Survey and search-and-rescue crews map long corridors and large areas from sites with no runway. They need an electric fixed-wing drone that takes off and lands vertically, then flies on its wing for hours. The operator runs its own fleet and pays for repairs, so damaged parts must come off and be replaced without scrapping the airframe. It is a middle-priced machine: cost matters, but not above getting the aircraft home.

Two people carry it in a van and rig it in a field without tools. Cameras look straight down, and their data must be readable with the aircraft closed. A fault in part of the battery must still leave enough power to hover and land. The crew must see when the drives are live, and be able to stop them from outside the reach of any blade.

| Item | Target or limit |
|---|---|
| Yearly volume | 120 aircraft |
| Payload | 5 kg, on M4 screws in two rows 150 mm apart, three per row at 75 mm pitch; 12 V, 3 A |
| Take-off mass | 25 kg at most, payload included |
| Flight time | 5 h on one charge |
| Survey speed | 70 to 85 km/h |
| Span, rigged | 4.5 m at most |
| Largest piece in the van | 2.4 × 1.5 m |
| Gusts and turns | 3.8 g |
| Touch-down | 1.3 m/s |
| Climate | −20 to +50 °C; battery and payload bays IP54 |

**Design reasoning**

**Hovering is the expensive part**

At 25 kg the aircraft weighs 245 N. I estimate 95 A at 44.4 V in hover, or 4.2 kW. Two 28 Ah packs hold 44.4 × 56 = 2,490 Wh, so a pure multirotor would be down in 35 minutes. Five hours allows an average of only 2,490 / 5 = 500 W. A wing must carry the weight, and hover must last minutes.

Tilting the rotors would save motors. But each tilt joint would carry full thrust, and one propeller would have to suit both 61 N in hover and a much smaller cruise thrust. I choose four fixed lift rotors and a separate pusher. The only moving joints in the lift system are then motor bearings, and a damaged unit comes off with screws.

**Fitting five propellers round one wing**

The wing spans 4.0 m with about 1.06 m² of area. Two booms at 600 mm from the centre carry 650 mm rotors at stations 63 and 1,163 (mm aft of the nose). In plan the discs clear the wing's edges at the boom by 64 mm in front and 57 mm behind. The 500 mm pusher sits behind the pod, 55 mm from the rear discs in plan.

The rotors' midpoint is station 613 and the payload plate is centred at 616. The packs sit ahead of it and balance the pusher and tail, which puts the centre of gravity near the plate. With both packs aboard, payload hardly moves it; with one pack out and 5 kg aboard I estimate 50 mm further aft.

An inverted V joins the boom ends. Two moving surfaces give pitch and yaw, and the booms brace each other. A flat tailplane with two fins would need three surfaces. The V is set 4° nose down to keep the cruise trim angles small.

**Thrust and torque**

Each lift motor gives 115 N at peak: 460 / 245 = 1.9 times the weight. Its continuous torque is 40 A × 0.06 = 2.4 N m, against an estimated 2.2 N m for the front pair in hover. The pusher gives 42 A × 0.053 = 2.2 N m, against an estimated 1.15 in cruise and 2.15 in a 2 m/s climb. Hover and climb leave under a tenth, on estimates: torque and winding heat at +50 °C must be measured, and larger motors fitted if they fail. All five are direct-drive outrunners on two ball bearings, with 60 A controllers.

At 24 m/s the dynamic pressure is 353 Pa. With a hinge coefficient of 0.3, a ruddervator needs 353 × 0.0221 m² × 0.0585 m × 0.3 = 0.14 N m. The servo holds 0.3 and stalls at 0.9, through equal 19 mm arms. One servo type drives all four surfaces.

**A wing that comes apart by hand**

Whole, the wing would not fit the van. I split it just outside the booms, leaving a centre unit 1.3 m wide and 2.11 m long over the parked blades.

At 3.8 g each half wing lifts 466 N, acting about 0.84 m out: 390 N m at the centre. The 34 × 30 mm carbon spar has a section modulus of 1,520 mm³, so it sees 257 MPa. At the joint, 240 N of net lift about 0.55 m outboard gives 132 N m, or 117 MPa in the 30 × 26 mm joiner tube. The joiner engages 200 mm on each side.

A bolted joint would need tools and loose screws. Instead, a grooved pin snaps into a sprung plate; pressing a bolt under the wing 2 mm frees it. A second pin takes twist, and the electrical plug floats in rubber to find its socket.

**Boom loads stay in metal**

Peak thrust on the rear rotor puts 115 × 0.473 = 54 N m into the 28 × 1 mm 7075 tube at its first root hole. That is about 98 MPa nominal, and roughly three times as much at the hole's edge, still below the yield near 500. Fatigue there has yet to be worked out.

Clamping each boom to the wing separately would feed these moments into foam and thin skin. On each side one machined 7075 hard point, bonded round the spar, carries the front and the rear boom on 60 mm spigots, so front and rear moments largely cancel inside it. The printed fairing covers it and holds the wing's latch and twist pin. A bent boom is replaced by undoing its screws.

**Skins, foam and plywood**

Hand-laid carbon would be lighter, but every skin would take hours of skilled work. At 120 aircraft a year and a middle price I choose vacuum-formed ASA, and I pay for it in mass. Wing skins 0.7 mm thick would buckle alone, so moulded foam cores support them with openings about 26 mm wide at most, except over the servo, where the upper skin bridges the whole bay. A cell's skin bears 10 MPa, but that 60 mm span only about 10 × (26 / 60)² = 1.9, against up to 8 from sun and 3.8 g: the servo frame needs two ribs up to the skin, as one would still leave 30 mm spans. Grooves let the cells breathe with height and heat.

Flat frames are laser-cut birch plywood, slotted together. The thick cheeks round the joiner are routed. Hatch frames, fairings, seam strips and control surfaces are nylon, printed from powder: they are curved, hollow or handed, and 120 a year does not repay injection moulds.

Nylon grows in the sun. From its fixed middle hinge to its inner end an aileron measures 340 mm, and 50 K makes that 1.7 mm longer. The end gap is 2.5 mm and the outer hinges float 2 mm each way.

**Landing without hitting the pusher**

The pusher's tips pass 130 mm above the floor. Two 7075 strips, 6 mm thick, act as springs from foot to foot. A foot load of 330 N acts 160 mm outside the start of the bend, where the strip is 30 mm wide: 52.8 N m, or 293 MPa, and about 310 with the bend's curvature, against a yield near 500. I estimate 50 mm of travel at 1.3 m/s. The strips have no holes; screwed clamps hold them, so they can be changed. The screws' nuts lie inside the pod, next to the hatches.

**Power, data and stopping**

Each pack can give 140 A, so either one sustains the 95 A hover. All drives at peak and the boards draw 264 A for moments, through a removable link with a 300 A fuse. Power leads run through the centre wing and inside the booms, with keyed plugs at each boom root. Each servo has a connector in its bay.

The arming switch, lamp, link, charge socket and data socket share one panel in the right flank. The switch has two contacts, and either one stops all drives. A radio command does the same from a distance.

**Building and servicing**

The belly shell is the assembly base. Hatch frames, landing gear, bulkheads, keels and centre wing go in first, then trays and electronics. The boom fairings with their hard points follow, and the top shell closes the pod. Booms, motors, tail and outer wings come next; packs, hatches, propellers and the main link are last.

Three belly hatches open with 16 captive quarter-turn studs. They reach the batteries, the payload with its boards, and the pusher's controller. The shells are bonded, so damage to the pod itself is a repair job, not an exchange. Outer wings, tail, booms, drives and landing strips do come off. The repair need is missed for the pod and centre wing: the bonded wing latches need screws, and the shells a proven patch.

**Check against the brief**

- Volume: the processes suit 120 a year. Price: not costed; parts and hours must be priced before release.
- Payload of 5 kg: met for the hole pattern, the 12 V, 3 A supply and the view straight down, through a 50 mm window. Strength isn't shown: at 3.8 g each damper hangs 5 × 9.81 × 3.8 / 4 = 47 N, to be checked against its rating.
- Take-off mass: missed. With both packs the aircraft weighs about 23.8 kg empty, leaving 1.2 kg of payload. With 5 kg it must fly on one pack, at 24 kg; both packs and 5 kg make nearly 29 kg, over the limit. Carbon skins can't save the 3.8 kg: all the ASA, about 2.8 m² at 0.8 mm and 1.07 kg per litre, weighs only 2.4 kg. For 5 kg the packs must shrink, as under battery fault below.
- Flight time: missed. I estimate about 3 h on two packs without payload and a little under half of that on one pack with 5 kg. Five hours needs the average cut from 830 to 500 W without payload, and to 44.4 × 28 / 5 = 250 W with 5 kg, which nothing cheap does. Question to the buyer: what comes first, hours, payload or the 25 kg?
- Survey speed: to be tested. At 70 km/h and 25 kg the lift coefficient is 245 / (232 Pa × 1.06 m²) = 1.00, which leaves a thin stall margin. The wing's maximum lift must be calculated first; if it is short, the area must grow.
- Span: met, 4.0 m of 4.5.
- Van: met within 2.4 × 1.5 m, 2.11 × 1.3 m for the centre unit; each outer wing is 1.55 m with its joiner. Rigging needs no tools, and two people share under 23.8 kg.
- 3.8 g: missed by the wing skin over the servos, which needs the ribs named above; not shown for the rest. The tubes' 257 and 117 MPa must be set against their maker's strength when hot, and the outer spar's caps and glued joints calculated; then a proof load is to be tested.
- Touch-down: to be tested. The strips stay below yield at 330 N a foot, but that load, the travel and the pusher's clearance are estimates. The stress when drifting forward, at 370 N on a foot, must be added.
- Climate and IP54: to be tested. The battery and payload hatches have foam seals. The pusher's bay is open to cooling air and drains through the belly.
- Battery fault: met while both packs are aboard. The one-pack loading for 5 kg gives this up. It needs two packs of half the charge in today's cases, each still giving 140 A: nearly empty, at 38 V, the 4.2 kW hover alone takes 110 A. Such cells are heavier for their charge; whether the pair stays within 4.75 + 0.95 = 5.7 kg, which makes 25 kg in all, must be checked.
- Remote stop and closed data readout: met. Live warning: met only on the right side; the lamp can't be seen from the left. The left flank needs a lamp too.

Two weak spots remain. Losing one lift drive in hover can't be balanced by the other three, and both packs feed through one link and fuse. Either can bring the aircraft down on people, so the manual must have the ground cleared, for every take-off and landing, to at least the hover height on all sides. A second motor, controller and rotor at each corner could save the aircraft too, but they weigh 4 × 0.63 = 2.5 kg and would make 26.5 kg of the 24 kg loading. A lost drive therefore stays open: the buyer must say what payload or charge may go for them. A second link and fuse must go in parallel with the first, so that one socket still charges both packs; both links are pulled to cut the supply. None of the changes here or above is in the model below yet, and its release waits for them all and for the buyer's answer.

design.py (build123d, millimetres) builds the pieces and their assembly, and ends with product, the parts list, where each made piece names the folder of its shop programs. Its other words: joins: how the copies of a body hold; stops: copies that meet at the end of a range; springs: their two ends; cables: drawn only; order: each copy with the way it comes from, and how far; show: about six seconds of the product at work; yearly: how many are made in a year; spec: the ratings, loads, sizes and flows of such a product; tools: tool points with their payload; balances: it walks, flies, swims or balances. Part 1 of 4:

FILE: design.py
"""Electric lift-plus-cruise survey aircraft: 4 m span, four lift rotors on two booms, a pusher and an inverted V tail."""

import math
from bisect import bisect
from functools import cache
from itertools import accumulate
from types import SimpleNamespace as Sizes

from build123d import *

# x runs to the right tip and z up from the wing's chord plane; a station is a distance aft of the nose, at y = -station.

HEIGHT = 380  # chord plane above the floor
BOND = 0.1  # bond line
SEAM = 0.08  # each skin ends this far from the chord plane
M3_CLEAR, M4_CLEAR, M4_CORE = 3.4, 4.5, 3.3
PLY, RIB_PLY = 3, 4

# Aerofoils are given at these fractions of the chord
CHORD_AT = (0, 0.002, 0.008, 0.02, 0.04, 0.07, 0.11, 0.16, 0.22, 0.29, 0.36, 0.44, 0.52, 0.6, 0.68, 0.75, 0.82, 0.88, 0.93, 0.965, 0.99, 1)
CHORD_TURN = [math.acos(1 - 2 * f) for f in CHORD_AT]
EDGE = 1.6  # added to each half of an aerofoil, so that both skins fit into the trailing edge
RUN_OUT = (40, 83)  # least and greatest slope at which a skin meets the chord plane

BODY_WALL, BODY_CELL = 0.9, 30  # wall, and the widest cell of foam that it bridges
POD_END = 993
POD_CUTS = [(0, 0, 1030), (24, 5.5, 1018), (43, 19, 997), (65, 48, 966), (83, 87, 939), (98, 134, 912)]  # x, nose station, tail station
POD_WAIST = [(194, 112), (262, 127), (380, 141), (560, 146), (720, 141), (831, 127), (880, 112)]  # station, half width
POD_ROWS = [(0, 0, 0, 2), (21, 30, 50, 2), (87, 57, 102, 2.1), (194, 79, 155, 2.3), (330, 92, 190, 2.6), (480, 96, 202, 2.7), (640, 93, 200, 2.7),
            (780, 84, 182, 2.6), (880, 72, 134, 2.3), (940, 61, 86, 2.1), (993, 46, 46, 2), (1030, 0, 0, 2)]  # station, height, depth, fullness of the belly
BLEND = [(111, 190, 882, 62.5, 158, 0.96), (123, 243, 846, 55.5, 137, 0.88), (133, 283, 818, 51, 111, 0.76), (144, 312, 803, 47.5, 76, 0.58), (160, 333, 794, 44, 44, 0.38),
         (188, 352, 784, 40.5, 27.5, 0.18), (228, 374, 778, 37.5, 21.5, 0.06), (278, 393, 776, 35.5, 19.5, 0.01)]  # x, nose, tail, height, depth, share of the pod's profile
BLEND_END, BODY_ROWS = 332, 60
BELLY_SEAM, STRIP_T = 240, 1  # x where the belly shell meets the lower root skins, and the least wall of the strips behind the seam
FAIRING_IN, FAIRING_OUT = 572, 650  # x of the seams at the boom fairing's two faces

# Booms and lift units
BOOM_X, BOOM_Z, BOOM_D, BOOM_WALL = 600, 4, 28, 1
BOOM_ENDS = (30, 1590)
FRONT_ROTOR, REAR_ROTOR = 63, 1163
HARD_POINT = Sizes(bar=56, w=30, z=(-18, 23.5), land=8, neck=44, spigot=60, d=25.8, lead_in=0.8, relief=(0.2, 1.25, 2), bore=18, rise=1.8, floor=26, way=34, screws=(54, 80), hole=4.1, dowel=92)  # lengths from the spar
BOOM_PLUG, CHANNEL_W = Sizes(d=22, deep=16, nose=17, reach=8, l=12, gap=0.5, hole=3.1, thread=6), 28.6
CROWN_EDGE, CROWN_ARC = 1, 70  # the fairing's edge where a boom runs out of it: its height, and how far round the boom it goes each way
WAY_D, EXIT_AT = 14, 58  # cable holes into the hard points, and out of the booms this far from each motor
WAY_GROMMET, DRAIN_D = Sizes(d=17, bore=12, lip=0.6), 4
CLAMP_W, CLAMP_T, CLAMP_H, CLAMP_GAP, CLAMP_BOLTS = 48, 8, 17, 0.5, 19
MOUNT_L, MOUNT_R, MOUNT_TOP, MOUNT_DECK, MOUNT_HOLE, MOUNT_TAP = 58, 4, 21, 4, 16, 14
MOUNT_WEBS, DOWEL_D, DOWEL_L, SHORT_DOWEL, DOWEL_PLAY = (MOUNT_L - CLAMP_T) / 2, 3, 10, 6, 0.02
MOTOR_CIRCLE, MOTOR_BASE_H, MOTOR_HUB_D, MOTOR_SHAFT_D = 40, 7, 30, 12  # 4 x M4 on a 40 circle
LIFT_MOTOR = Sizes(d=88, top=33, hub=37, stack=(11, 24), teeth=24, poles=28, ring=2.2, magnet=1.4)  # heights, and the thickness of the flux ring and of its N42SH magnets
PUSH_MOTOR = Sizes(d=80, top=61.5, hub=76, stack=(11, 55), teeth=24, poles=22, ring=2.4, magnet=1.2)  # length, flux ring and N42SH magnets
BEARING = Sizes(bore=12, ring=15.8, d=24, w=6, low=2)  # 6901
ESC = Sizes(w=28, l=72, h=18, flange=2, fins=6)
ROTOR_HUB_D, ROTOR_HUB_H, ROTOR_SCREWS, ROTOR_PLATE_T, PILOT_D = 29, 9, 9.5, 1.5, 8
ROTOR_BLADE = [(3, 13, 13, 0, 7), (18, 14, 14, 0, 7), (33, 14, 14, 0, 7), (44, 14.5, 15, 4, 6.5), (54, 15, 20, 11, 6), (66, 17, 27, 17, 5.5), (83, 20, 34, 18, 5.2), (101, 21, 36.5, 17, 5), (120, 21, 37.5, 16, 4.8),
               (154, 21, 34.5, 13, 4.4), (189, 20.5, 30, 10, 3.8), (224, 19, 24, 9, 3.2), (260, 17, 18.5, 8, 2.6), (292, 14.5, 14.5, 7, 2.1), (307, 11.5, 12.5, 6, 1.8), (317, 4.5, 11.5, 6, 1.4),
               (323, -3, 10.5, 6, 1), (325, -7.5, 10, 6, 0.6)]  # radius, leading and trailing edge off the middle, pitch angle, thickness
PUSHER_AT, PUSHER_HUB_H, NUT_AF, NUT_H, NUT_TIP, NUT_THREAD = 935, 9, 13, 7.5, 12, 8
PUSHER_BLADE = [(5, 9, 9, -10, 6), (13, 9, 9, -13, 6), (22, 10, 9, -28, 6.2), (33, 14, 10, -37, 6.5), (48, 20, 12, -38, 6), (70, 23, 13, -35, 5.2), (102, 25, 14, -27, 4.5), (145, 25, 14, -19, 3.6),
                (187, 20, 12, -14, 2.8), (222, 14, 8, -12, 2), (242, 8, 5, -11, 1.4), (250, 1, 3, -11, 0.8)]  # it pushes toward its motor, so the leading edge is the lower


def tan(angle):
    return math.tan(math.radians(angle))


class Panel:
    """A tapered flying surface along its own x, with a control surface let into its trailing edge."""

    def __init__(self, **sizes):
        self.__dict__.update(sizes)

    def edges(self, x):
        """Stations of the leading and the trailing edge."""
        return tuple(at + (x - self.origin) * tan(sweep) for at, sweep in (self.nose, self.tail))

    def station(self, x, f):
        nose, tail = self.edges(x)
        return nose + f * (tail - nose)

    def height(self, x, station, side, inset=0):
        nose, tail = self.edges(x)
        return side * lining(station - nose, tail - nose, self.foil, side, inset)

    def middle(self, x, station):
        return Vector(x, -station, (self.height(x, station, 1) + self.height(x, station, -1)) / 2)

    def hinge(self, x):
        """The point of the hinge line at x."""
        mid = sum(self.flap) / 2
        return Vector(x, -self.edges(x)[1] + self.flap_chord - HINGE_BACK, self.middle(mid, self.edges(mid)[1] - self.flap_chord + HINGE_BACK).Z)

    def at_hinge(self, x):
        """Origin on the hinge line, x along it."""
        return Pos(self.hinge(x)) * Rot(0, 0, -self.tail[1])


# Outer wings and tail: edges as (station at the boom, sweep), foil as (thickness, camber)
WING = Panel(origin=BOOM_X, nose=(452, 10), tail=(781, 1), foil=(0.135, 0.022), wall=0.7, cell=24, span=(FAIRING_OUT + 2 * BOND, 1840), rows=34, flap=(998, 1624), flap_chord=44, throw=20,
             tip=[(1872, 676, 803.2), (1896, 682, 804), (1919, 691, 805.6), (1940, 703, 808), (1958, 718, 811), (1973, 735, 814.3), (1985, 755, 817.3), (1994, 777, 819.8), (2000, 802, 821.5)])
TAIL_SLOPE, APEX_X = 30, 140  # slope
TAIL_SET = 4  # nose down against the wing's chord: loaded, the ruddervators then trim within 4 degrees of neutral from 19 to 24 m/s
APEX_R = APEX_X / math.sin(math.radians(TAIL_SLOPE))
TAIL = Panel(origin=0, nose=(1602.5, -5), tail=(1812.5, -5.5), foil=(0.095, 0), wall=0.8, cell=32, span=((APEX_X - BOOM_X) / math.cos(math.radians(TAIL_SLOPE)), -24), rows=10, flap=(-458, -75),
             flap_chord=63, throw=25, tip=[])
TAIL_CONE = [(1690, 14), (1730, 13.3), (1760, 11.8), (1797, 9.6), (1818, 7), (1827, 3.8), (1830, 0)]  # station, radius
CONE_WALL, LAP = 1.6, 9
TAIL_SPIGOT = Sizes(d=HARD_POINT.d, l=40, tenon=20, deep=30, bore=17, lead_in=0.5, screws=(9, 31), dowel=12)  # lengths from the boom's end
TAIL_PLUG = Sizes(d=14, front=18, rear=6, flange=(20, 1.5))
TAIL_SPAR = Sizes(d=12, wall=1, at=1688, deep=45, screw=18, hole=3.2, root=6)  # 12 x 10 tube
COMPASS = Sizes(size=(14, 24, 5), at=1638, z=-6)  # in each tail cone, 1 m from the packs
APEX_WEB = Sizes(at=1756, t=1.2)

# Wing structure and field joint
SPAR = Sizes(d=34, bore=30, at=580, z=7, hole=34.3)
FRONT_BOOM, REAR_BOOM = (BOOM_ENDS[0], SPAR.at - HARD_POINT.neck), (SPAR.at + HARD_POINT.neck, BOOM_ENDS[1])
FRONT_WAY, REAR_WAY, WAY_Z = SPAR.at - HARD_POINT.way, SPAR.at + HARD_POINT.way, BOOM_Z + HARD_POINT.rise
JOINER = Sizes(d=29.9, bore=26, inner=450, outer=850)  # 30 x 26 tube
RIB_X, CHEEK_T, SCARF_END = FAIRING_OUT + BOND, 18, 900
WEB_AT, CAP_W, CAP_T, WEB_END = 0.32, 8, 2, 1848
CORE = Sizes(wall=5, nose=10, tail=9, r=3, draft=1, reach=35, floor=-2, trench=12, lane=27, bay=260, tip=(1935, 1975))  # rigid foam with open cells, which the skins bridge
VENT = Sizes(w=4, deep=3, out=0.75, inset=6, web=1050)  # grooves in the cores: how far out along a row of cells, how far into a cell; x of the hole in the spar's web
LEAD_HOLE, LEAD_BACK = 7, 13
TWIST_PIN = Sizes(d=8, at=700, z=5, inner=628, outer=710)
LATCH = Sizes(x=638, at=520, z=5, pin=8, groove=5.2, shank=6, plate=1.5, travel=2, play=0.6, body=(16, 22), top=18, bottom=-21, bolt=(7.5, 15.5), seat=7, spring=9, dowel=-13)
LATCH_SPRING = Sizes(wire=0.6, d=5, coils=5, free=11.5)
PLUG = Sizes(at=REAR_WAY, z=16, w=14, h=7, l=12, lead_in=0.8, rubber=3)

# Control surfaces and their linkage
HINGE_BACK, FLAP_GAP, FLAP_WALL, WEB_AHEAD, HINGE_D, HINGE_ARM, HINGE_END, HINGE_MID = 4.5, 2.5, 0.8, 9, 4.8, 19, 45, 30
HINGE_BLADE, HINGE_FLOAT = 1.6, 2  # the middle hinge locates a surface and the end ones float: in the sun a black aileron outgrows its bay by 1.7 at one end and by 1.5 at its hinge
HORN_IN, HORN_T, HORN_TAB, ARM, ROD_L, SERVO_TILT, BALL_W, LINK_L, PUSHROD = 22, 2, (2, 22), 19, 50, 4, 5, 17, 30
HINGE_BLOCK = (20, 11, 6)
SERVO = Sizes(x=(-38.5, -3), y=(-22.5, 7.5), t=10, lugs=((-21, 11.5), (-21, -26.5)), lead=-18)  # 30 x 10 x 35.5 wing servo
SERVO_PLUG = Sizes(size=(20, 9, 4), y=4, z=1)
BAY = Sizes(x=(-62, 12.5), y=(-32.5, 17.5), wall=1.5, r=3, flange=3, floor=-11.2, top=6, cover=1, screws=[(x, y) for x in (-58, 8.5) for y in (-28.5, 13.5)])

# Inside of the pod
BULKHEADS = (214, 462, 770)
KEEL_X, KEEL_Z, KEEL_LAP = 93.5, (-20, 32), 6
DECK = KEEL_Z[1]
KEEL_HOLES = [*((station, 4, 26) for station in range(245, 380, 42)), (426, -45, 32), (724, -44, 40), (738, -88, 24)]  # station, z, diameter
BATTERY = Sizes(w=82, l=184, h=142, x=42.5, at=368, pad=2, strap=305, heel=447, belt=-80, strap_w=25, strap_t=1.2, plug=(50, -136), slide=39)
RAIL, BEAM_H = Sizes(d=10, bore=8, at=430), 16
BATTERY_HATCH, PAYLOAD_HATCH, MOTOR_HATCH = (226, 432), (495, 731), (789, 885)
HATCH_Z, HATCH_GAP, HATCH_FLANGE, HATCH_LIP, LIP_T, HATCH_PITCH = -110, 0.5, 10, 8, 1.6, 70
SEAL, RIM = Sizes(t=3, gap=2, insets=(2.5, 6.5)), Sizes(play=0.25, t=1.2, key=8)
STUD = Sizes(inset=13, hole=7, lip=1, squeeze=0.2, d=4, l=9, head=(11, 1.5), wing=(14, 2, 8), pin=(1.5, 6.4))
RECEPTACLE = Sizes(d=9, l=9, plate=3, detent=0.4, float=0.7, wall=1.4, ear=20)
CAMERA = Sizes(at=616, port=50, glass=56, t=2, ring=62, high=7)
BOW = Sizes(t=6, r=36, w=34, flat=92, knee=30, ear=3, tip=12, shoe=22, foot=8, stand=4, edge=0.3)
BOWS = Sizes(at=462, angle=49, sweep=-47, high=32, fin=50), Sizes(at=760, angle=52, sweep=6, high=42, fin=72)
SEAT = Sizes(x=80, w=12, l=56, ridge=6, relief=8, play=0.2, screws=45, hole=7, rubber=3, squeeze=0.5, clamp=6, strap=(12, 2))
SADDLE = Sizes(x=(73, KEEL_X - PLY / 2 - BOND), wall=3, rise=35, gap=7, strap=(8, 2.5), washer=(12, 1))
BLOCK = Sizes(w=18, h=40, x=83, at=(522, 710))
DAMPER_H, PAYLOAD_PLATE, PAYLOAD_HOLES = 15, (176, 208, 2), 150
SPACER_H, BOARD_T, BOARD_CORNER = 5, 1.6, 3
POWER_BOARD = Sizes(w=140, l=90, at=513, holes=[(x, y) for x in (-30, 30) for y in (-38, 38)])
SERVO_BOARD = Sizes(w=156, l=82, at=645, holes=[(x, y) for x in (-72, 72) for y in (-35, 35)])
AUTOPILOT, RADIO, RECEIVER = Sizes(size=(84, 44, 18), x=0, at=710), Sizes(size=(52, 28, 12), x=-36, at=752), Sizes(size=(40, 22, 8), x=36, at=752)
PAD_T, GNSS_AT, TRAY_HOLE = 3, 356, (56, 702, 18)
NOSE_PORTS = Sizes(at=197, z=(-114, -106), sleeve=2, pitot=(-19, 8), ranger=(35, 20), aerial=(-35, 10), skid=(0, 12))  # (x, diameter)
SKID = Sizes(top=-109, bore=10, clear=60, web=4, cap=(17, 16, 4))  # it meets the floor at 15 degrees nose down, while probe and aerial are still 85 clear
FLANK = Sizes(x=135, z=-74, t=3, wall=2.5, deep=29)  # the flat panel in the right flank; a 22 mm switch to IEC 60947-5-1 takes a 22.3 hole
PORTS = Sizes(at=498, d=30, hole=30.3, bezel=35, cup=37), *(Sizes(at=538 + 34 * k, d=22, hole=22.3, bezel=25, cup=28) for k in range(4))
LINK_PORT, STOP_PORT, LAMP_PORT, CHARGE_PORT, DATA_PORT = PORTS
LINK_BLADE, PLUG_GRIP = (20, 10), 0.05  # a power plug is this much thicker than its socket
GROMMET = Sizes(d=22, z=-15, bores=((-5, -1, 4.2), (5, -1, 4.2), (0, 3, 2)))  # x, y and diameter of each lead
SCOOP_AT, SCOOP_D, PUSHER_ESC_Z, FIREWALL_T = 835, 35, -80, 3
POD_DRAINS = (BULKHEADS[2] + DRAIN_D, PUSHER_AT + DRAIN_D / 2)  # stations of the two low points of the pusher's open bay, behind the rear bulkhead and the firewall

# Screw terminals of the power board, plus before minus, and headers of both boards: x, station
PACK_PAD, LINK_PADS = (44, 494), ((6.5, 478), (-6.5, 478))
FRONT_PADS, REAR_PADS, PUSHER_PADS = ((62, 490), (62, 476)), ((62, 550), (48, 550)), ((-7, 550), (7, 550))
FEED_PLUG, POWER_PLUG = (19.5, 551), (-33, 539)
SIDE_HEADERS = Sizes(x=72, front=624, aileron=637, rear=650, tail=663)
END_HEADERS = Sizes(feed=(19.5, 610), switch=((47, 680), (60, 680)), lamp=(35, 680), payload=(40, 610), pusher=(22, 680), autopilot=(-12, 680), second=(-50, 680))

CUT, KEEP = Mode.SUBTRACT, Mode.INTERSECT
FAR = 2100  # beyond everything
AIR = Pos(0, 0, HEIGHT)
RIGGING = Pos(0, -BOOM_ENDS[1], BOOM_Z) * Rot(-TAIL_SET, 0, 0) * Pos(0, BOOM_ENDS[1], -BOOM_Z)  # turns the whole tail about the booms' ends
LEVEL_TAIL = Pos(BOOM_X, 0, BOOM_Z) * Rot(0, TAIL_SLOPE, 0)
TAIL_PLACE = RIGGING * LEVEL_TAIL
ALONG_X, AFT, DOWNWARD = Rot(0, 90, 0), Rot(90, 0, 0), Rot(0, 180, 0)  # turn a piece's z that way


# ---------------------------------------------------------------- features and places

def at(x, station, z):
    return Vector(x, -station, z)


def block(xs, ys, zs, mode=Mode.ADD):
    """A box between two values on each axis."""
    with Locations(tuple(sum(pair) / 2 for pair in (xs, ys, zs))):
        Box(*(abs(b - a) for a, b in (xs, ys, zs)), mode=mode)


def peg(d, start, end, mode=Mode.ADD):
    """A round boss, or with CUT a hole, between two points."""
    start, end = Vector(start), Vector(end)
    with Locations(Plane((start + end) / 2, z_dir=end - start).location):
        Cylinder(d / 2, (end - start).length, mode=mode)


def window(xs, ys, radius=0, mode=CUT):
    """A rectangle in a sketch between two values on each axis."""
    with Locations((sum(xs) / 2, sum(ys) / 2)):
        size = abs(xs[1] - xs[0]), abs(ys[1] - ys[0])
        RectangleRounded(*size, radius, mode=mode) if radius else Rectangle(*size, mode=mode)


def hole(d, *places):
    with Locations(*places):
        Circle(d / 2, mode=CUT)


def across(d, xs, station, z, mode=CUT):
    peg(d, at(xs[0], station, z), at(xs[1], station, z), mode)


def about(middle, size):
    return middle - size / 2, middle + size / 2


def aft(*stations):
    return tuple(-s for s in stations)


def opposite(place, flip="x"):
    """The same place on the left side, for a piece that is its own mirror image across that axis."""
    plane = Plane(place)
    origin, x, z = (Vector(-v.X, v.Y, v.Z) for v in (plane.origin, plane.x_dir, plane.z_dir))
    return Plane(origin, -x if flip == "x" else x, -z if flip == "z" else z).location


def both(places, flip="x"):
    return [*places, *(opposite(p, flip) for p in places)]


def left(piece):
    with BuildPart() as part:
        add(piece.mirror(Plane.YZ))
    return part.part


# ---------------------------------------------------------------- the skin

def faired(rows, where):
    """The values of a table of rows between two of them, on a smooth curve through all."""
    k = min(max(bisect([r[0] for r in rows], where) - 1, 0), len(rows) - 2)

    def slope(i, c):
        before, after = rows[max(i - 1, 0)], rows[min(i + 1, len(rows) - 1)]
        a, b = rows[i][0] - before[0], after[0] - rows[i][0]
        return ((rows[i][c] - before[c]) * b / a + (after[c] - rows[i][c]) * a / b) / (a + b) if a and b else (after[c] - before[c]) / (a + b)

    h = rows[k + 1][0] - rows[k][0]
    t = (where - rows[k][0]) / h
    return [(1 + 2 * t) * (1 - t) ** 2 * rows[k][c] + t * (1 - t) ** 2 * h * slope(k, c) + t * t * (3 - 2 * t) * rows[k + 1][c] + t * t * (t - 1) * h * slope(k + 1, c) for c in range(1, len(rows[0]))]


def ordinate(f, chord, foil, side):
    """How far the upper (1) or lower (-1) surface stands off the chord: NACA four-digit thickness on a camber line that peaks early."""
    thickness, camber = foil
    half = 5 * thickness * (0.2969 * f**0.5 - 0.126 * f - 0.3516 * f**2 + 0.2843 * f**3 - 0.1036 * f**4)
    arch = 4 * f * (1 - f)
    return chord * (half + side * camber * arch * (1.4 - 0.8 * f)) + EDGE * arch**0.15


def lining(back, chord, foil, side, inset):
    """The same, that far behind the nose, for the surface that lies inset within the aerofoil."""
    angles = map(math.radians, range(-90, 91, 3) if inset else [0])
    return min(ordinate(min(max((back + inset * math.sin(a)) / chord, 0), 1), chord, foil, side) - inset * math.cos(a) for a in angles)


def profile(x, nose, tail, heights, side):
    return [at(x, nose + f * (tail - nose), side * max(z, SEAM)) for f, z in zip(CHORD_AT, heights)]


def aerofoil(x, nose, tail, foil, side, inset=0):
    first, last = nose + inset, tail - 1.3 * inset  # the wall lies slanted at the trailing edge
    return profile(x, first, last, [0, *(lining(inset + f * (last - first), tail - nose, foil, side, inset) for f in CHORD_AT[1:-1]), 0], side)


def pod_height(x, station, side):
    """The pod's cross sections are half an ellipse above the chord plane and a fuller one below."""
    plan = sorted([(s, w * w) for w, *ends in POD_CUTS for s in ends] + [(s, w * w) for s, w in POD_WAIST])
    up, down, fullness = faired([(s, a * a, b * b, n) for s, a, b, n in POD_ROWS], station)
    high, n = (up, 2) if side > 0 else (down, fullness)
    return math.sqrt(high) * (1 - (x * x / faired(plan, station)[0]) ** (n / 2)) ** (1 / n)


def run_out(end, near, step=1.0):
    """The tangent with which a profile arrives at the chord plane."""
    way = (end - near) / step
    slope = min(max(1.8 * math.atan2(abs(way.Z), abs(way.Y)), math.radians(RUN_OUT[0])), math.radians(RUN_OUT[1]))
    return Vector(0, math.copysign(math.cos(slope), way.Y), math.copysign(math.sin(slope), way.Z)) * way.length * (0.6 + 0.4 * math.sin(slope))


def curve(points):
    ways = [-run_out(points[0], points[1], CHORD_TURN[1]), run_out(points[-1], points[-2], CHORD_TURN[-1] - CHORD_TURN[-2])]
    return Edge.make_spline(points, ways, parameters=CHORD_TURN, scale=False)


@cache
def body_rows(side, inset=0):
    """Profiles of the pod and the centre wing at even steps across the span, or of the surface that lies inset within them."""
    if inset:
        rows, inner = body_rows(side), []
        for before, row, after in zip([rows[0], *rows], rows, [*rows[1:], rows[-1]]):
            along = [-run_out(row[0], row[1]), *((p - a).normalized() + (b - p).normalized() for a, p, b in zip(row, row[1:], row[2:])), run_out(row[-1], row[-2])]
            normals = [way.cross(b - a).normalized() * side for way, a, b in zip(along, before, after)]
            for k in (0, -1):
                normals[k] = Vector(normals[k].X, normals[k].Y, 0) / (1 - normals[k].Z ** 2)
            inner.append([p - (Vector(0, n.Y, n.Z) if row is before or row is after else n) * inset for p, n in zip(row, normals)])
        return inner
    cuts = [[0, *(pod_height(x, nose + f * (tail - nose), side) for f in CHORD_AT[1:-1]), 0] for x, nose, tail in POD_CUTS]
    rows = [profile(*cut, heights, side) for cut, heights in zip(POD_CUTS, cuts)]
    for x, nose, tail, up, down, share in BLEND:
        wing = [ordinate(f, tail - nose, WING.foil, side) for f in CHORD_AT]
        mixed = [share * p / max(cuts[-1]) + (1 - share) * w / max(wing) for p, w in zip(cuts[-1], wing)]
        rows.append(profile(x, nose, tail, [z / max(mixed) * (up if side > 0 else down) for z in mixed], side))
    rows += [aerofoil(x, *WING.edges(x), WING.foil, side) for x in range(BLEND_END, FAIRING_OUT, 60)]
    rows = [[Vector(-p.X, p.Y, p.Z) for p in row] for row in rows[:0:-1]] + rows
    run = [0, *accumulate(math.sqrt(sum((p - q).length for p, q in zip(a, b))) for a, b in zip(rows, rows[1:]))]
    table = [(s, *(c for p in row for c in p)) for s, row in zip(run, rows)]
    even = [faired(table, run[-1] * k / BODY_ROWS) for k in range(BODY_ROWS + 1)]
    return [[Vector(*row[k:k + 3]) for k in range(0, len(row), 3)] for row in even]


def panel_rows(panel, side, inset=0):
    first, last = panel.span
    rows = [(x, *panel.edges(x)) for x in (first + (last - first) * k / panel.rows for k in range(panel.rows + 1))]
    for (x0, nose0, _), (x, nose, tail) in zip([rows[-1], *panel.tip], panel.tip):  # the wall keeps its thickness round the swept tip
        rows.append((x, nose + inset * (math.hypot(1, (nose - nose0) / (x - x0)) - 1), tail))
    return [aerofoil(*row, panel.foil, side, inset) for row in rows]


def skin(outer, inner):
    """A thin shell lofted between two sets of profiles."""
    return Solid.make_loft([Wire([curve(a), Edge.make_line(a[-1], b[-1]), curve(b), Edge.make_line(b[0], a[0])]) for a, b in zip(outer, inner)])


@cache
def body_skin(side):
    return skin(body_rows(side), body_rows(side, BODY_WALL))


@cache
def belly_room(inset):
    """All that lies this far within the belly."""
    return Solid.make_loft([Wire([curve(row), Edge.make_line(row[-1], row[0])]) for row in body_rows(-1, inset)])


@cache
def body_lining(side):
    return Shell.make_loft([Wire([curve(row)]) for row in body_rows(side, BODY_WALL + BOND)]).face()


def crossing(miss, low=0.0, high=1.0):
    """Where a function passes through zero between two values."""
    rising = miss(low) < miss(high)
    for _ in range(24):
        middle = (low + high) / 2
        low, high = (middle, high) if (miss(middle) < 0) == rising else (low, middle)
    return low


def closed(upper, lower):
    return Face(Wire([Edge.make_spline(upper), Edge.make_line(upper[-1], lower[-1]), Edge.make_spline(lower), Edge.make_line(lower[0], upper[0])]))


def cross_section(station, reach=BLEND[4][0], steps=40):
    """The room inside the shells at a station, seen from behind, no further out than reach."""
    halves = []
    for side in (1, -1):
        point = body_lining(side).position_at
        within = lambda v: min(point(0, v).Y + station, -station - point(1, v).Y, reach - point(0.5, v).X)
        last = crossing(within, 0.5)
        spots = [point(crossing(lambda u: point(u, v).Y + station), v) for v in (0.5 + (last - 0.5) * math.sin(k * math.pi / 2 / steps) for k in range(1, steps + 1))]
        halves.append([(-p.X, p.Z) for p in spots[::-1]] + [(p.X, p.Z) for p in spots])
    return closed(*halves)


def chord_section(x, steps=40):
    """The room inside the centre wing at x, seen from the right."""
    halves = []
    for side in (1, -1):
        point = body_lining(side).position_at
        halves.append([tuple(point(u, crossing(lambda v: point(u, v).X - x)))[1:] for u in (k / steps for k in range(steps + 1))])
    return closed(*halves)


def on_belly(start, outward):
    """The place where a line from inside leaves the belly, z pointing out and x forward."""
    point, normal = max(body_lining(-1).find_intersection_points(Axis(start, outward)), key=lambda hit: hit[0].dot(Vector(outward)))
    out = normal * math.copysign(1, normal.dot(Vector(outward)))
    return Plane(point + out * (BODY_WALL + BOND), Vector(0, 1, 0) - out * out.Y, out).location


def outline(x, edges, foil, inset=0, upto=1.0):
    """A whole aerofoil at x, cut off square at that fraction of its chord."""
    count = bisect(CHORD_AT, upto)
    upper, lower = (aerofoil(x, *edges, foil, side, inset)[:count] for side in (1, -1))
    points = [*upper[:0:-1], (upper[0] + lower[0]) / 2, *lower[1:]]
    if upto == 1:
        points[0], points[-1] = (p + Vector(0, 0.5, side * 0.7) for p, side in ((points[0], 1), (points[-1], -1)))
    turns = [*(-t for t in CHORD_TURN[count - 1:0:-1]), *CHORD_TURN[:count]]
    if upto == 1:
        turns[0], turns[-1] = turns[1] - 0.1, turns[-2] + 0.1
    return Wire([Edge.make_spline(points, parameters=turns), Edge.make_line(points[-1], points[0])])


def stub(panel, xs, inset=0, upto=1.0):
    """A solid length of a panel, or of the room inside it."""
    return Solid.make_loft([outline(x, panel.edges(x), panel.foil, inset, upto) for x in xs], ruled=True)


def spigot(panel, xs, inset, upto):
    """A straight plug that slides into that length of a panel."""
    noses, tails = zip(*map(panel.edges, xs))
    return Solid.extrude(Face(outline(xs[0], (max(noses), min(tails)), panel.foil, inset, upto)), (xs[1] - xs[0], 0, 0))


# ---------------------------------------------------------------- pod and centre wing

def make_top_shell():
    shell = body_skin(1)
    with BuildPart() as part:
        add(shell)
        block((-FAIRING_IN, FAIRING_IN), aft(-10, POD_END), (-FAR, FAR), KEEP)
    return part.part


HATCHES = (BATTERY_HATCH, PAYLOAD_HATCH, MOTOR_HATCH)
SEAT_SCREWS = [[(x, station) for x in (SEAT.x, -SEAT.x) for station in about(bow.at, SEAT.screws)] for bow in BOWS]
BELLY_HOLES = [(x, NOSE_PORTS.at, d + 2 * BOND) for x, d in (NOSE_PORTS.pitot, NOSE_PORTS.ranger, NOSE_PORTS.aerial, NOSE_PORTS.skid)]
BELLY_HOLES += [(x, station, SEAT.hole) for screws in SEAT_SCREWS for x, station in screws] + [(0, station, RIM.key + 2 * RIM.play) for hatch in HATCHES for station in hatch]


def pod_drains():
    """Rain that comes in with the cooling air, or round the pusher's bell, leaves here, square to the skin"""
    return [on_belly(at(0, station, 0), (0, 0, -1)) for station in POD_DRAINS]


def make_belly_shell():
    shell = body_skin(-1)
    with BuildPart() as part:
        add(shell)
        block(about(0, 2 * (BELLY_SEAM - SEAM)), aft(-10, POD_END), (-FAR, FAR), KEEP)
        for hatch in HATCHES:
            block((-FAR, FAR), aft(*hatch), (-FAR, HATCH_Z), CUT)
        for x, station, d in BELLY_HOLES:
            peg(d, at(x, station, HATCH_Z), at(x, station, -HEIGHT), CUT)
        for port in PORTS:
            across(port.cup, (0, BELLY_SEAM), port.at, FLANK.z)
        with Locations(*pod_drains()):
            Cylinder(DRAIN_D / 2, 10, mode=CUT)
    return part.part


@cache
def make_root_skin_right():
    shell = body_skin(-1)
    with BuildPart() as part:
        add(shell)
        block((BELLY_SEAM + SEAM, FAIRING_IN), (-FAR, FAR), (-FAR, FAR), KEEP)
    return part.part


def make_root_skin_left():
    return left(make_root_skin_right())


@cache
def seam_strip(end, xs, steps):
    """Laps the belly and the top shell behind their seam, and keeps their edges in line; end is 0 along the nose and 1 along the tail"""
    seam = lambda v: body_lining(1).position_at(end, v)
    first, last = (crossing(lambda v: seam(v).X - x) for x in xs)
    sections = []
    for v in (first + (last - first) * k / steps for k in range(steps + 1)):
        x, heading, flanks = seam(v).X, (seam(v + 0.001) - seam(v - 0.001)).normalized(), []
        for point in (body_lining(side).position_at for side in (1, -1)):
            row = lambda u: crossing(lambda w: point(u, w).X - x)
            start = row(end)
            reach = crossing(lambda u: (point(u, start) - point(end, start)).length - LAP, end, 0.5)
            flanks.append([Vector(x, *tuple(point(u, row(u)))[1:]) for u in (end + (reach - end) * k / 4 for k in range(5))])
        (upper, lower), inward = flanks, Vector(0, (2 * end - 1) * STRIP_T / abs(heading.X), 0)
        corners = [upper[-1], upper[-1] + inward, lower[-1] + inward, lower[-1]]
        sections.append(Wire([Edge.make_line(lower[0], upper[0]), Edge.make_spline(upper, parameters=range(5)), *map(Edge.make_line, corners, corners[1:]), Edge.make_spline(lower[::-1], parameters=range(5))]))
    return Solid.make_loft(sections)


def strip_piece(end, xs, stations, steps=16):
    strip = seam_strip(end, xs, steps)
    with BuildPart() as part:
        add(strip)
        block((-FAR, FAR), aft(*stations), (-FAR, FAR), KEEP)
    return part.part


def make_nose_strip():
    return strip_piece(0, about(0, 2 * BLEND[1][0]), (0, BULKHEADS[0] - PLY / 2 - BOND), 36)


def make_shoulder_strip_right():
    return strip_piece(0, (BLEND[0][0] - LAP, BELLY_SEAM - RIB_PLY / 2 - BOND), (BULKHEADS[0] + PLY / 2 + BOND, POD_END))


def make_shoulder_strip_left():
    return left(make_shoulder_strip_right())


def make_aft_strip_right():
    return strip_piece(1, (POD_CUTS[-2][0] - LAP, BLEND[5][0]), (BULKHEADS[2] + PLY / 2 + BOND, PUSHER_AT - FIREWALL_T - LAP - BOND), 24)


def make_aft_strip_left():
    return left(make_aft_strip_right())


@cache
def hatch_studs(hatch):
    """A row along the right flank, then one along the left, where they are seen and turned from beside the aircraft."""
    length = hatch[1] - hatch[0]
    count = max(round(length / HATCH_PITCH), 2)
    return both([on_belly(at(0, hatch[0] + length * (k + 0.5) / count, HATCH_Z - STUD.inset), (1, 0, 0)) for k in range(count)])


def hatch_box(hatch, inset, mode, ends=None):
    """The hatch's opening, drawn in on all sides, or by another amount at its ends."""
    ends = inset if ends is None else ends
    block((-FAR, FAR), aft(hatch[0] + ends, hatch[1] - ends), (-FAR, HATCH_Z - inset), mode)


HATCH_PORTS = {BATTERY_HATCH: [], PAYLOAD_HATCH: [(CAMERA.at, CAMERA.port)], MOTOR_HATCH: [(SCOOP_AT, SCOOP_D + 1)]}  # station, diameter
RECEPTACLE_FACE, DETENT_Z = Pos(0, 0, -BODY_WALL - STUD.lip), RECEPTACLE.detent - RECEPTACLE.plate - STUD.pin[0] / 2


def hatch_cover(hatch):
    shell = body_skin(-1)
    with BuildPart() as part:
        add(shell)
        hatch_box(hatch, HATCH_GAP, KEEP, RIM.play + RIM.t + HATCH_GAP)
        with Locations(*hatch_studs(hatch)):
            Cylinder(STUD.hole / 2, 10, mode=CUT)
        for station, d in HATCH_PORTS[hatch]:
            peg(d, at(0, station, HATCH_Z), at(0, station, -HEIGHT), CUT)
    return part.part


def hatch_frame(hatch):
    """One ring with a flange, a lip for the seal and blind bosses for the receptacles. A rim and a key at each end drop into the shell's opening and its notches, and locate it"""
    flush, bonded, lip, back = map(belly_room, (BOND, BODY_WALL + BOND, BODY_WALL + SEAL.gap, BODY_WALL + SEAL.gap + LIP_T))
    bosses, inward = [place * RECEPTACLE_FACE for place in hatch_studs(hatch)], (Align.CENTER, Align.CENTER, Align.MAX)
    with BuildPart() as rim:
        hatch_box(hatch, HATCH_LIP - 1, Mode.ADD, RIM.play)
        for station in hatch:
            peg(RIM.key, at(0, station, HATCH_Z - HATCH_LIP), at(0, station, -HEIGHT))
        add(flush, mode=KEEP)
    with BuildPart() as rebate:
        hatch_box(hatch, 0, Mode.ADD, RIM.play + RIM.t)
        add(lip, mode=CUT)
    with BuildPart() as part:
        add(bonded)
        hatch_box(hatch, -HATCH_FLANGE, KEEP)
        add(rim.part)
        add(back, mode=CUT)
        add(rebate.part, mode=CUT)
        hatch_box(hatch, HATCH_LIP, CUT)
        with Locations(*(place * Pos(0, 0, STUD.lip - SEAL.gap - 0.6) for place in bosses)):
            Cylinder(RECEPTACLE.ear / 2, 3, align=inward)
        hatch_box(hatch, STUD.inset, CUT)
        with Locations(*bosses):
            Cylinder(RECEPTACLE.d / 2 + BOND + RECEPTACLE.wall, RECEPTACLE.l + RECEPTACLE.wall, align=inward)
            Hole(RECEPTACLE.d / 2 + BOND, RECEPTACLE.l)
        for bow in BOWS:  # notches, which locate the saddles
            for way in (1, -1):
                block((way * (SADDLE.x[0] - RIM.play), way * (KEEL_X + PLY)), about(-bow.at, SEAT.l + 2 * RIM.play), (-FAR, FAR), CUT)
    return part.part


def make_battery_frame():
    return hatch_frame(BATTERY_HATCH)


def make_payload_frame():
    return hatch_frame(PAYLOAD_HATCH)


def make_motor_frame():
    return hatch_frame(MOTOR_HATCH)


def hatch_seal(hatch):
    layer = skin(body_rows(-1, BODY_WALL), body_rows(-1, BODY_WALL + SEAL.t))  # squeezed by a third between the hatch and the frame's lip
    with BuildPart() as part:
        add(layer)
        hatch_box(hatch, SEAL.insets[0], KEEP)
        hatch_box(hatch, SEAL.insets[1], CUT)
    return part.part


def make_hatch_stud():
    """Locked, with its wing along the airflow; its cross pin keeps it in its grommet when the hatch is off. z = 0 is the hatch's face"""
    head, pin_z = STUD.lip - STUD.squeeze, RECEPTACLE_FACE.position.Z + DETENT_Z
    with BuildPart() as part:
        with BuildSketch(Plane.XZ), Locations((0, head + STUD.head[1] + STUD.wing[2] / 2 - 0.5)):
            RectangleRounded(STUD.wing[0], STUD.wing[2], 3)
        extrude(amount=STUD.wing[1] / 2, both=True)
        peg(STUD.head[0], (0, 0, head), (0, 0, head + STUD.head[1]))
        peg(STUD.d, (0, 0, head), (0, 0, head - STUD.l))
        chamfer(part.edges().sort_by(Axis.Z)[0], 0.8)
        peg(STUD.pin[0], *((x, 0, pin_z) for x in about(0, STUD.pin[1])))
    return part.part


def make_receptacle():
    with BuildPart() as part:
        peg(RECEPTACLE.d, (0, 0, 0), (0, 0, -RECEPTACLE.l))
        peg(RECEPTACLE.d - 1.2, (0, 0, -RECEPTACLE.plate), (0, 0, -RECEPTACLE.l), CUT)
        peg(STUD.d + 2 * RECEPTACLE.float, (0, 0, 0), (0, 0, -RECEPTACLE.l), CUT)
        block(about(0, STUD.pin[0] + 2 * RECEPTACLE.float), about(0, STUD.pin[1] + RECEPTACLE.float), (-RECEPTACLE.l, 0), CUT)
        peg(STUD.pin[0], *((x, 0, DETENT_Z) for x in about(0, STUD.pin[1] + RECEPTACLE.float)), CUT)
    return part.part


def make_battery_hatch():
    return hatch_cover(BATTERY_HATCH)


def make_payload_hatch():
    return hatch_cover(PAYLOAD_HATCH)


def make_motor_hatch():
    """Lets a hand reach the pusher's screws and its controller. Cooling air flows through that bay, so it has no seal."""
    return hatch_cover(MOTOR_HATCH)


WINDOW_Z = round(CAMERA.high - CAMERA.t - pod_height(0, CAMERA.at, -1))


def make_window_ring():
    """Bonded inside the payload hatch; it holds the glass that the camera looks through"""
    room = belly_room(BODY_WALL + BOND)
    with BuildPart() as part:
        peg(CAMERA.ring, at(0, CAMERA.at, WINDOW_Z + CAMERA.t), at(0, CAMERA.at, -HEIGHT))
        add(room, mode=KEEP)
        peg(CAMERA.port, at(0, CAMERA.at, 0), at(0, CAMERA.at, -HEIGHT), CUT)
        peg(CAMERA.glass + 4 * BOND, at(0, CAMERA.at, 0), at(0, CAMERA.at, WINDOW_Z), CUT)
    return part.part


def bow_seat(bow):
    """The height of a landing bow's upper face."""
    return -round(pod_height(0, bow.at, -1)) - BOW.stand


def saddle_top(bow):
    return bow_seat(bow) + bow.high


def saddle_notches(bow):
    """The rectangles by which a bulkhead straddles the shoes of a saddle and bears on them."""
    (inner, outer), top = SADDLE.x, saddle_top(bow) + BOND
    return [((way * (x - BOND), way * (outer + BOND)), (-FAR, z)) for way in (1, -1) for x, z in ((inner, top), (outer - SADDLE.wall, top + SADDLE.rise))]


def bulkhead(face_station, windows):
    """A plywood ring, slotted for the two keels"""
    section = cross_section(face_station)
    with BuildPart() as part:
        with BuildSketch():
            add(section)
            Rectangle(2 * BLEND[3][0], FAR, mode=KEEP)
            for x in (-KEEL_X, KEEL_X):
                window(about(x, PLY + BOND), (KEEL_LAP, FAR))
            for opening in windows:
                window(*opening)
        extrude(amount=PLY / 2, both=True)
    return part.part


ESC_HOLES = [(x, y) for x in (-CLAMP_BOLTS, CLAMP_BOLTS) for y in (-MOUNT_WEBS, MOUNT_WEBS)]
BATTERY_SOCKET = (26, 18, 13)
BELT_X = BATTERY.x + BATTERY.w / 2


def make_nose_bulkhead():
    return bulkhead(BULKHEADS[0] - PLY / 2, [((-80, 80), (-94, 18), 34), ((-52, 52), (38, 56), 8)])


def make_main_bulkhead():
    sockets = [(about(way * BATTERY.plug[0], BATTERY_SOCKET[0] + BOND), about(BATTERY.plug[1], BATTERY_SOCKET[2] + BOND)) for way in (1, -1)]
    slots = [((way * BELT_X, way * (BELT_X + 4)), about(BATTERY.belt, BATTERY.strap_w + 4), 1.5) for way in (1, -1)]
    windows = [((-72, 72), (-104, 8), 24), ((-60, 60), (40, 72), 14), ((-26, 26), (-176, -124), 14)]
    return bulkhead(BULKHEADS[1] - PLY / 2, [*windows, *sockets, *slots, *saddle_notches(BOWS[0])])


def make_rear_bulkhead():
    """Closes the dry part of the pod against the pusher's cooling air, and is varnished against the rain in it"""
    section = cross_section(BULKHEADS[2] + PLY / 2, BELLY_SEAM)
    with BuildPart() as part:
        with BuildSketch():
            add(section)
            hole(M4_CLEAR, *((x, y + PUSHER_ESC_Z) for x, y in ESC_HOLES))
            hole(GROMMET.d, (0, GROMMET.z))
            for notch in saddle_notches(BOWS[1]):
                window(*notch)
        extrude(amount=PLY / 2, both=True)
    return part.part


def grommet(d, wall, lip, bores):
    with BuildPart() as part:
        with BuildSketch(Plane.XZ):
            window((0, d / 2 + 1), about(0, wall + 2 * lip), mode=Mode.ADD)
            window((d / 2, d), about(0, wall))
        revolve(axis=Axis.Z)
        for x, y, bore in bores:
            peg(bore, (x, y, -d), (x, y, d), CUT)
    return part.part


MOTOR_HOLES = [(x, y) for x in about(0, MOTOR_CIRCLE / math.sqrt(2)) for y in about(0, MOTOR_CIRCLE / math.sqrt(2))]
FIREWALL_VENTS = Sizes(d=128, z=-13, hub=58, spoke=14, count=6, r=4)
FIREWALL_RING = Sizes(shares=(0.975, 0.92), land=1.5)  # the bore's share of the pod's section, in front and behind


def make_firewall():
    section, vents = cross_section(PUSHER_AT), FIREWALL_VENTS
    with BuildSketch() as openings:
        with Locations((0, vents.z)):
            Circle(vents.d / 2)
        hole(vents.hub, (0, 0))
        with PolarLocations(vents.d / 2, vents.count, 180 / vents.count):
            Rectangle(vents.d, vents.spoke, mode=CUT)
        fillet(vertices().filter_by(lambda corner: abs(corner.Y - vents.z) > 0.1 and abs(corner.Y) > 0.1), vents.r)
    with BuildPart() as part:
        with BuildSketch():
            add(section)
            hole(M4_CLEAR, *MOTOR_HOLES)
            hole(MOUNT_HOLE, (0, 0))
            add(openings.sketch, mode=CUT)
        extrude(amount=FIREWALL_T / 2, both=True)
    return part.part


def make_firewall_ring():
    """A wedge that gives the firewall a wide bond to both shells; its bore ends in a straight land"""
    first, last = PUSHER_AT - FIREWALL_T - LAP, PUSHER_AT - FIREWALL_T
    front, rear = cross_section(first), cross_section(last)
    mouth, throat = (section.scale(share, about=(0, 0, 0)) for section, share in zip((front, rear), FIREWALL_RING.shares))
    with BuildPart() as part:
        loft([Plane.XZ.offset(first) * front, Plane.XZ.offset(last) * rear], ruled=True)
        loft([Plane.XZ.offset(first) * mouth, Plane.XZ.offset(last - FIREWALL_RING.land) * throat, Plane.XZ.offset(last) * throat], ruled=True, mode=CUT)
    return part.part


TRAY_W = 2 * KEEL_X + PLY
BATTERY_TOP = DECK - BATTERY.pad
BATTERY_FLOOR = BATTERY_TOP - BATTERY.h
RAIL_Z = BATTERY_FLOOR - RAIL.d / 2
BEAMS = about(BATTERY.strap, BATTERY.strap_w + 3 * PLY)
BLOCKS = [(way * BLOCK.x, -station) for way in (1, -1) for station in BLOCK.at]

BOARD_HOLES = [(x, y - board.at) for board in (POWER_BOARD, SERVO_BOARD) for x, y in board.holes]


def make_keel():
    """Two fins reach down to the saddles and take the landing gear's fore-and-aft moments; the front one also holds the packs' rail"""
    end = BULKHEADS[2] - PLY / 2
    with BuildPart() as part:
        with BuildSketch():
            window(aft(BULKHEADS[0] - PLY / 2, end), KEEL_Z, mode=Mode.ADD)
            for bow in BOWS:
                first, last, low = bow.at - SEAT.l / 2, min(bow.at + SEAT.l / 2, end), saddle_top(bow) + SADDLE.gap
                Polygon((-last, KEEL_Z[0]), (-last, low), (-first, low), (bow.fin - first, KEEL_Z[0]), align=None)
            for station, z, d in KEEL_HOLES:
                hole(d, (-station, z))
            for station in BULKHEADS[:2]:
                window(about(-station, PLY + BOND), (-FAR, KEEL_LAP))
            hole(SPAR.hole, (-SPAR.at, SPAR.z))
            hole(RAIL.d + BOND, (-RAIL.at, RAIL_Z))
            window(aft(FRONT_PADS[1][1] - 5, FRONT_PADS[0][1] + 6), (-2, 14), 6)
            window(aft(SIDE_HEADERS.front - 6, SIDE_HEADERS.tail + 6), (-11, 10), 6)
        extrude(amount=PLY / 2, both=True)
    return part.part


def between(first, second):
    return aft(first + PLY / 2 + BOND, second - PLY / 2 - BOND)


def make_battery_tray():
    """A pack is lifted in and pushed aft onto the rail, where it stays by itself, wedged under its rear pad. Its strap then draws its front end up, and one belt draws both against the bulkhead"""
    with BuildPart() as part:
        with BuildSketch():
            window(about(0, TRAY_W), between(*BULKHEADS[:2]), mode=Mode.ADD)
            for x, wide in ((0, 5), *((x, 4) for x in about(0, 2 * BATTERY.x + BATTERY.w + 2))):
                window(about(x, wide), about(-BATTERY.strap, BATTERY.strap_w + 2), 1.5)
            window((-76, 76), aft(BULKHEADS[0] + 12, BEAMS[0] - 10), 15)
            for way in (1, -1):
                window((way * 30, way * 76), aft(BEAMS[1] + 10, BATTERY.heel - BATTERY.strap_w), 15)
        extrude(amount=PLY / 2, both=True)
    return part.part


def make_avionics_tray():
    with BuildPart() as part:
        with BuildSketch():
            window(about(0, TRAY_W), between(*BULKHEADS[1:]), mode=Mode.ADD)
            hole(M3_CLEAR, *BOARD_HOLES)
            hole(TRAY_HOLE[2], *((way * TRAY_HOLE[0], -TRAY_HOLE[1]) for way in (1, -1)))
            for station, long in ((POWER_BOARD.at, 56), (SPAR.at, 36), (SERVO_BOARD.at, 62)):
                window((-62, 62), about(-station, long), 12)
        extrude(amount=PLY / 2, both=True)
    return part.part


def make_tray_beam():
    """One stands on the battery tray on each side of the straps, and carries their load to the keels"""
    with BuildPart() as part:
        with BuildSketch():
            Trapezoid(TRAY_W, BEAM_H, 45, align=(Align.CENTER, Align.MIN))
        extrude(amount=PLY / 2, both=True)
    return part.part


def make_battery_pad():
    with BuildPart() as part:
        with BuildSketch():
            RectangleRounded(BATTERY.w - 12, BATTERY.strap_w, 3)
        extrude(amount=BATTERY.pad / 2, both=True)
    return part.part


def make_tray_block():
    """Bonded to a keel and the avionics tray; a damper of the payload plate hangs from it"""
    with BuildPart() as part:
        block(about(0, BLOCK.w), about(0, BLOCK.w), (-BLOCK.h, 0))
        chamfer(part.edges().filter_by(Axis.Z), 1)
        peg(5, (0, 0, -BLOCK.h), (0, 0, 10 - BLOCK.h), CUT)
        peg(12, (0, -BLOCK.w, 1.5 - BLOCK.h / 2), (0, BLOCK.w, 1.5 - BLOCK.h / 2), CUT)
    return part.part


def make_port_block():
    """A flat panel behind the right flank, with a cup each for the main link, the stop switch, its lamp, the charge socket and the data socket; bonded to the shell and the main bulkhead"""
    room, rim = belly_room(BODY_WALL + BOND), FLANK.wall + 0.5
    with BuildPart() as part:
        with BuildSketch(Plane.YZ.offset(FLANK.x - FLANK.t)):
            window(aft(BULKHEADS[1] + PLY / 2, PORTS[-1].at + PORTS[-1].cup / 2 + rim), about(FLANK.z, LINK_PORT.cup + 2 * rim), mode=Mode.ADD)
            for port in PORTS:
                hole(port.hole, (-port.at, FLANK.z))
        extrude(amount=FLANK.t)
        with BuildSketch(Plane.YZ.offset(FLANK.x)):
            for port in PORTS:
                with Locations((-port.at, FLANK.z)):
                    Circle(port.cup / 2 + FLANK.wall)
                hole(port.cup, (-port.at, FLANK.z))
        extrude(amount=LINK_PORT.cup)
        add(room, mode=KEEP)
    return part.part


PLATE_AT = sum(BLOCK.at) / 2
PLATE_TOP = DECK - BLOCK.h - DAMPER_H


def make_payload_plate():
    width, length, thickness = PAYLOAD_PLATE
    with BuildPart() as part:
        with BuildSketch():
            RectangleRounded(width, length, 6)
            RectangleRounded(120, 172, 25, mode=CUT)
            hole(M4_CLEAR, *((x, y + PLATE_AT) for x, y in BLOCKS))
            with GridLocations(PAYLOAD_HOLES, PAYLOAD_HOLES / 2, 2, 3):
                Circle(M4_CLEAR / 2, mode=CUT)
        extrude(amount=thickness / 2, both=True)
    return part.part


def make_root_rib():
    section = chord_section(BELLY_SEAM + RIB_PLY / 2)
    with BuildPart() as part:
        with BuildSketch():
            add(section)
            window(aft(WING.station(BELLY_SEAM, 0.94), FAR), (-FAR, FAR))
            hole(SPAR.hole, (-SPAR.at, SPAR.z))
            window(aft(FRONT_WAY - 70, FRONT_WAY + 10), about(WAY_Z, 22), 10)
            window(aft(REAR_WAY - 10, REAR_WAY + 50), about(WAY_Z, 22), 10)
        extrude(amount=RIB_PLY / 2, both=True)
    return part.part


def tube(d, bore, length, lead_in=0.0):
    with BuildPart() as part:
        with BuildSketch():
            Circle(d / 2)
            if bore:
                Circle(bore / 2, mode=CUT)
        extrude(amount=length)
        if lead_in:
            chamfer([end.outer_wire().edge() for end in part.faces().filter_by(Axis.Z)], lead_in)
    return part.part


SEAT_DROP = BOW.t + SEAT.rubber - SEAT.squeeze


def screw_ways(bow):
    for x, station in SEAT_SCREWS[BOWS.index(bow)]:
        peg(M4_CLEAR, at(x, station, -HEIGHT), at(x, station, HATCH_Z), CUT)


def gear_seat(bow):
    """Bonded under the belly. On each side the bow rocks on a ridge as it bends, and lies between two posts, against which its clamp is screwed down; the rubber then presses with 1 kN"""
    outside, strap, seat = belly_room(-BOND), belly_room(-BOND - SEAT.strap[1]), bow_seat(bow)
    with BuildPart() as stool:
        with BuildSketch(Plane.XZ):
            half, rise = SEAT.w / 2, (SEAT.w - SEAT.ridge) / 2 * tan(SEAT.relief)
            Polygon((-half, bow.high), (-half, rise), (-SEAT.ridge / 2, 0), (SEAT.ridge / 2, 0), (half, rise), (half, bow.high), align=None)
        extrude(amount=BOW.w / 2 + SEAT.play, both=True)
        for end in (1, -1):
            block(about(0, SEAT.w), (end * (BOW.w / 2 + SEAT.play), end * SEAT.l / 2), (-SEAT_DROP, bow.high))
    with BuildPart() as part:
        block(about(0, 2 * SEAT.x), about(-bow.at, SEAT.strap[0]), (seat, seat + bow.high))
        add(strap, mode=KEEP)
        with Locations(*(at(x, bow.at, seat) for x in (SEAT.x, -SEAT.x))):
            add(stool.part)
        add(outside, mode=CUT)
        screw_ways(bow)
    return part.part


def make_front_seat():
    return gear_seat(BOWS[0])


def make_rear_seat():
    return gear_seat(BOWS[1])


def make_bow_clamp():
    with BuildPart() as part:
        with BuildSketch():
            RectangleRounded(SEAT.w, SEAT.l, 2)
            hole(M4_CLEAR, *((0, y) for y in about(0, SEAT.screws)))
        extrude(amount=SEAT.clamp / 2, both=True)
    return part.part


def make_bow_rubber():
    """Between a bow and its clamp, which squeezes it by a sixth"""
    with BuildPart() as part:
        with BuildSketch():
            Rectangle(SEAT.w, BOW.w - 1)
        extrude(amount=SEAT.rubber / 2, both=True)
    return part.part


def gear_saddle(bow):
    """Two shoes inside the belly, over the seats, each bonded to the shell, a bulkhead and a keel's fin; the bow's screws pass through them"""
    room, above, top, (inner, outer) = belly_room(BODY_WALL + BOND), belly_room(BODY_WALL + BOND + SADDLE.strap[1]), saddle_top(bow), SADDLE.x
    face = BULKHEADS[1] + PLY / 2 + BOND if bow is BOWS[0] else BULKHEADS[2] - PLY / 2 - BOND - SADDLE.strap[0]
    with BuildPart() as part:
        block(about(0, 2 * SEAT.x), aft(face, face + SADDLE.strap[0]), (-HEIGHT, top))
        add(above, mode=CUT)
        for way in (1, -1):
            block((way * inner, way * outer), about(-bow.at, SEAT.l), (-HEIGHT, top))
            block((way * (outer - SADDLE.wall), way * outer), about(-bow.at, SEAT.l), (top, top + SADDLE.rise))
        add(room, mode=KEEP)
        screw_ways(bow)
    return part.part


def make_front_saddle():
    return gear_saddle(BOWS[0])


def make_rear_saddle():
    return gear_saddle(BOWS[1])


BOW_R = BOW.r + BOW.t / 2


def knee(bow):
    """The end of the right bend, x down the leg."""
    return Pos(BOW.flat, 0, -BOW_R) * Rot(0, bow.angle, 0) * Pos(0, 0, BOW_R)


def leg_length(bow):
    return (HEIGHT + bow_seat(bow) - BOW.t / 2 + knee(bow).position.Z - BOW.foot) / math.sin(math.radians(bow.angle))


def flat_outline():
    """The right half of the flat. It has no hole: ears inboard of the seat's posts keep it from sliding across."""
    (inner, outer), half, ear = about(SEAT.x, SEAT.w), BOW.w / 2, BOW.ear
    edge = [(0, half), (inner - 4 * ear, half), (inner - 2 * ear, half + ear), (inner - ear, half + ear), (inner, half), (outer, half), (BOW.flat, BOW.knee / 2)]
    return [*((x, -y) for x, y in edge), *edge[::-1]]


def leg_outline(bow):
    """Tapers from the bend to a straight end for the foot."""
    end, (rear, front) = leg_length(bow), about(-bow.sweep, BOW.tip)
    return [(0, -BOW.knee / 2), (end - BOW.shoe, rear), (end, rear), (end, front), (end - BOW.shoe, front), (0, BOW.knee / 2)]


def landing_bow(bow):
    """A leaf spring that bends from foot to foot; 330 N on a foot is 310 MPa, and a touch-down at 1.3 m/s takes 47 of the pusher's 130 above the floor."""
    with BuildPart() as part:
        with BuildSketch():
            Polygon(*flat_outline(), align=None)
        extrude(amount=BOW.t / 2, both=True)
        chamfer(part.edges().filter_by(Axis.Y, reverse=True).filter_by(Axis.Z, reverse=True), BOW.edge)  # the cut edges are broken from foot to foot, on the brushing belt
        revolve(part.faces().sort_by(Axis.X)[-1], Axis((BOW.flat, 0, -BOW_R), (0, 1, 0)), bow.angle)
        root = part.faces().filter_by(GeomType.PLANE).sort_by(Axis.X)[-1]
        with BuildSketch(Plane(knee(bow) * lengthwise(leg_length(bow) - BOW.shoe))) as shoe:
            window(about(-bow.sweep, BOW.tip), about(0, BOW.t), mode=Mode.ADD)
            chamfer(shoe.vertices(), BOW.edge)
        extrude(amount=BOW.shoe)
        loft([root, shoe.sketch], ruled=True)
        mirror(about=Plane.YZ)
    return part.part


def make_front_bow():
    return landing_bow(BOWS[0])


def make_rear_bow():
    return landing_bow(BOWS[1])


def make_foot():
    """Its tread is rounded, as the feet slide outward when a bow bends"""
    with BuildPart() as part:
        with Locations(AFT):
            Cylinder(BOW.foot, BOW.tip + 5)
        fillet(part.edges().filter_by(GeomType.CIRCLE), BOW.foot / 2)
        block((-BOW.shoe, 0), about(0, BOW.tip + 4), about(0, BOW.t + 4))
        block((-BOW.shoe, 0), about(0, BOW.tip), about(0, BOW.t), CUT)
    return part.part


def make_air_scoop():
    """Leads cooling air to the pusher's controller and motor; it leaves round the motor's bell"""
    bonded, back, low = belly_room(BODY_WALL + BOND), belly_room(BODY_WALL + 2.6), -14 - pod_height(0, SCOOP_AT, -1)
    with BuildPart() as part:
        peg(SCOOP_D + 16, at(0, SCOOP_AT, HATCH_Z), at(0, SCOOP_AT, low - 10))
        add(bonded, mode=KEEP)
        peg(SCOOP_D, at(0, SCOOP_AT, HATCH_Z), at(0, SCOOP_AT, low))
        add(back, mode=CUT)
        with Locations(at(0, SCOOP_AT, low)):
            Sphere(SCOOP_D / 2)
            Sphere(SCOOP_D / 2 - 1.5, mode=CUT)
        peg(SCOOP_D - 3, at(0, SCOOP_AT, HATCH_Z), at(0, SCOOP_AT, low), CUT)
        block(about(0, 2 * SCOOP_D), aft(SCOOP_AT - SCOOP_D, SCOOP_AT - 5), (low - SCOOP_D, low + 4), CUT)
    return part.part


def make_sensor_bracket():
    """Bonded to the nose bulkhead, and by its sleeves to the belly round each hole; the middle one is blind and holds the nose skid"""
    room, face = belly_room(BODY_WALL + BOND), BULKHEADS[0] - PLY / 2
    with BuildPart() as part:
        block((-45, 49), aft(NOSE_PORTS.at + 2, face), NOSE_PORTS.z)
        block(about(NOSE_PORTS.skid[0], SKID.web), aft(NOSE_PORTS.at, face), (-HEIGHT, NOSE_PORTS.z[0]))
        for x, d in (NOSE_PORTS.pitot, NOSE_PORTS.ranger, NOSE_PORTS.aerial, NOSE_PORTS.skid):
            peg(d + 2 * NOSE_PORTS.sleeve, at(x, NOSE_PORTS.at, NOSE_PORTS.z[1]), at(x, NOSE_PORTS.at, -HEIGHT))
            peg(d + BOND, at(x, NOSE_PORTS.at, SKID.top if (x, d) == NOSE_PORTS.skid else NOSE_PORTS.z[1]), at(x, NOSE_PORTS.at, -HEIGHT), CUT)
        add(room, mode=KEEP)
    return part.part


SKID_END = SKID.clear + SKID.cap[2] - HEIGHT


def make_skid_cap():
    d, high, sole = SKID.cap
    with BuildPart() as part:
        peg(d, (0, 0, -sole), (0, 0, high - sole))
        fillet(part.edges().sort_by(Axis.Z)[0], sole)
        peg(NOSE_PORTS.skid[1], (0, 0, 0), (0, 0, high), CUT)
    return part.part


# ---------------------------------------------------------------- hard point, boom fairing and wing latch

SPIGOT_END, BLOCK_END = HARD_POINT.neck + HARD_POINT.spigot, HARD_POINT.land + (HARD_POINT.bar - BOOM_D) / 2
SOCKET_DOWEL, PLUG_SCREW = 0.2 - HARD_POINT.d / 2, SPIGOT_END + BOOM_PLUG.gap + BOOM_PLUG.l / 2  # the dowel's foot under the booms' axis; the screw from the spar
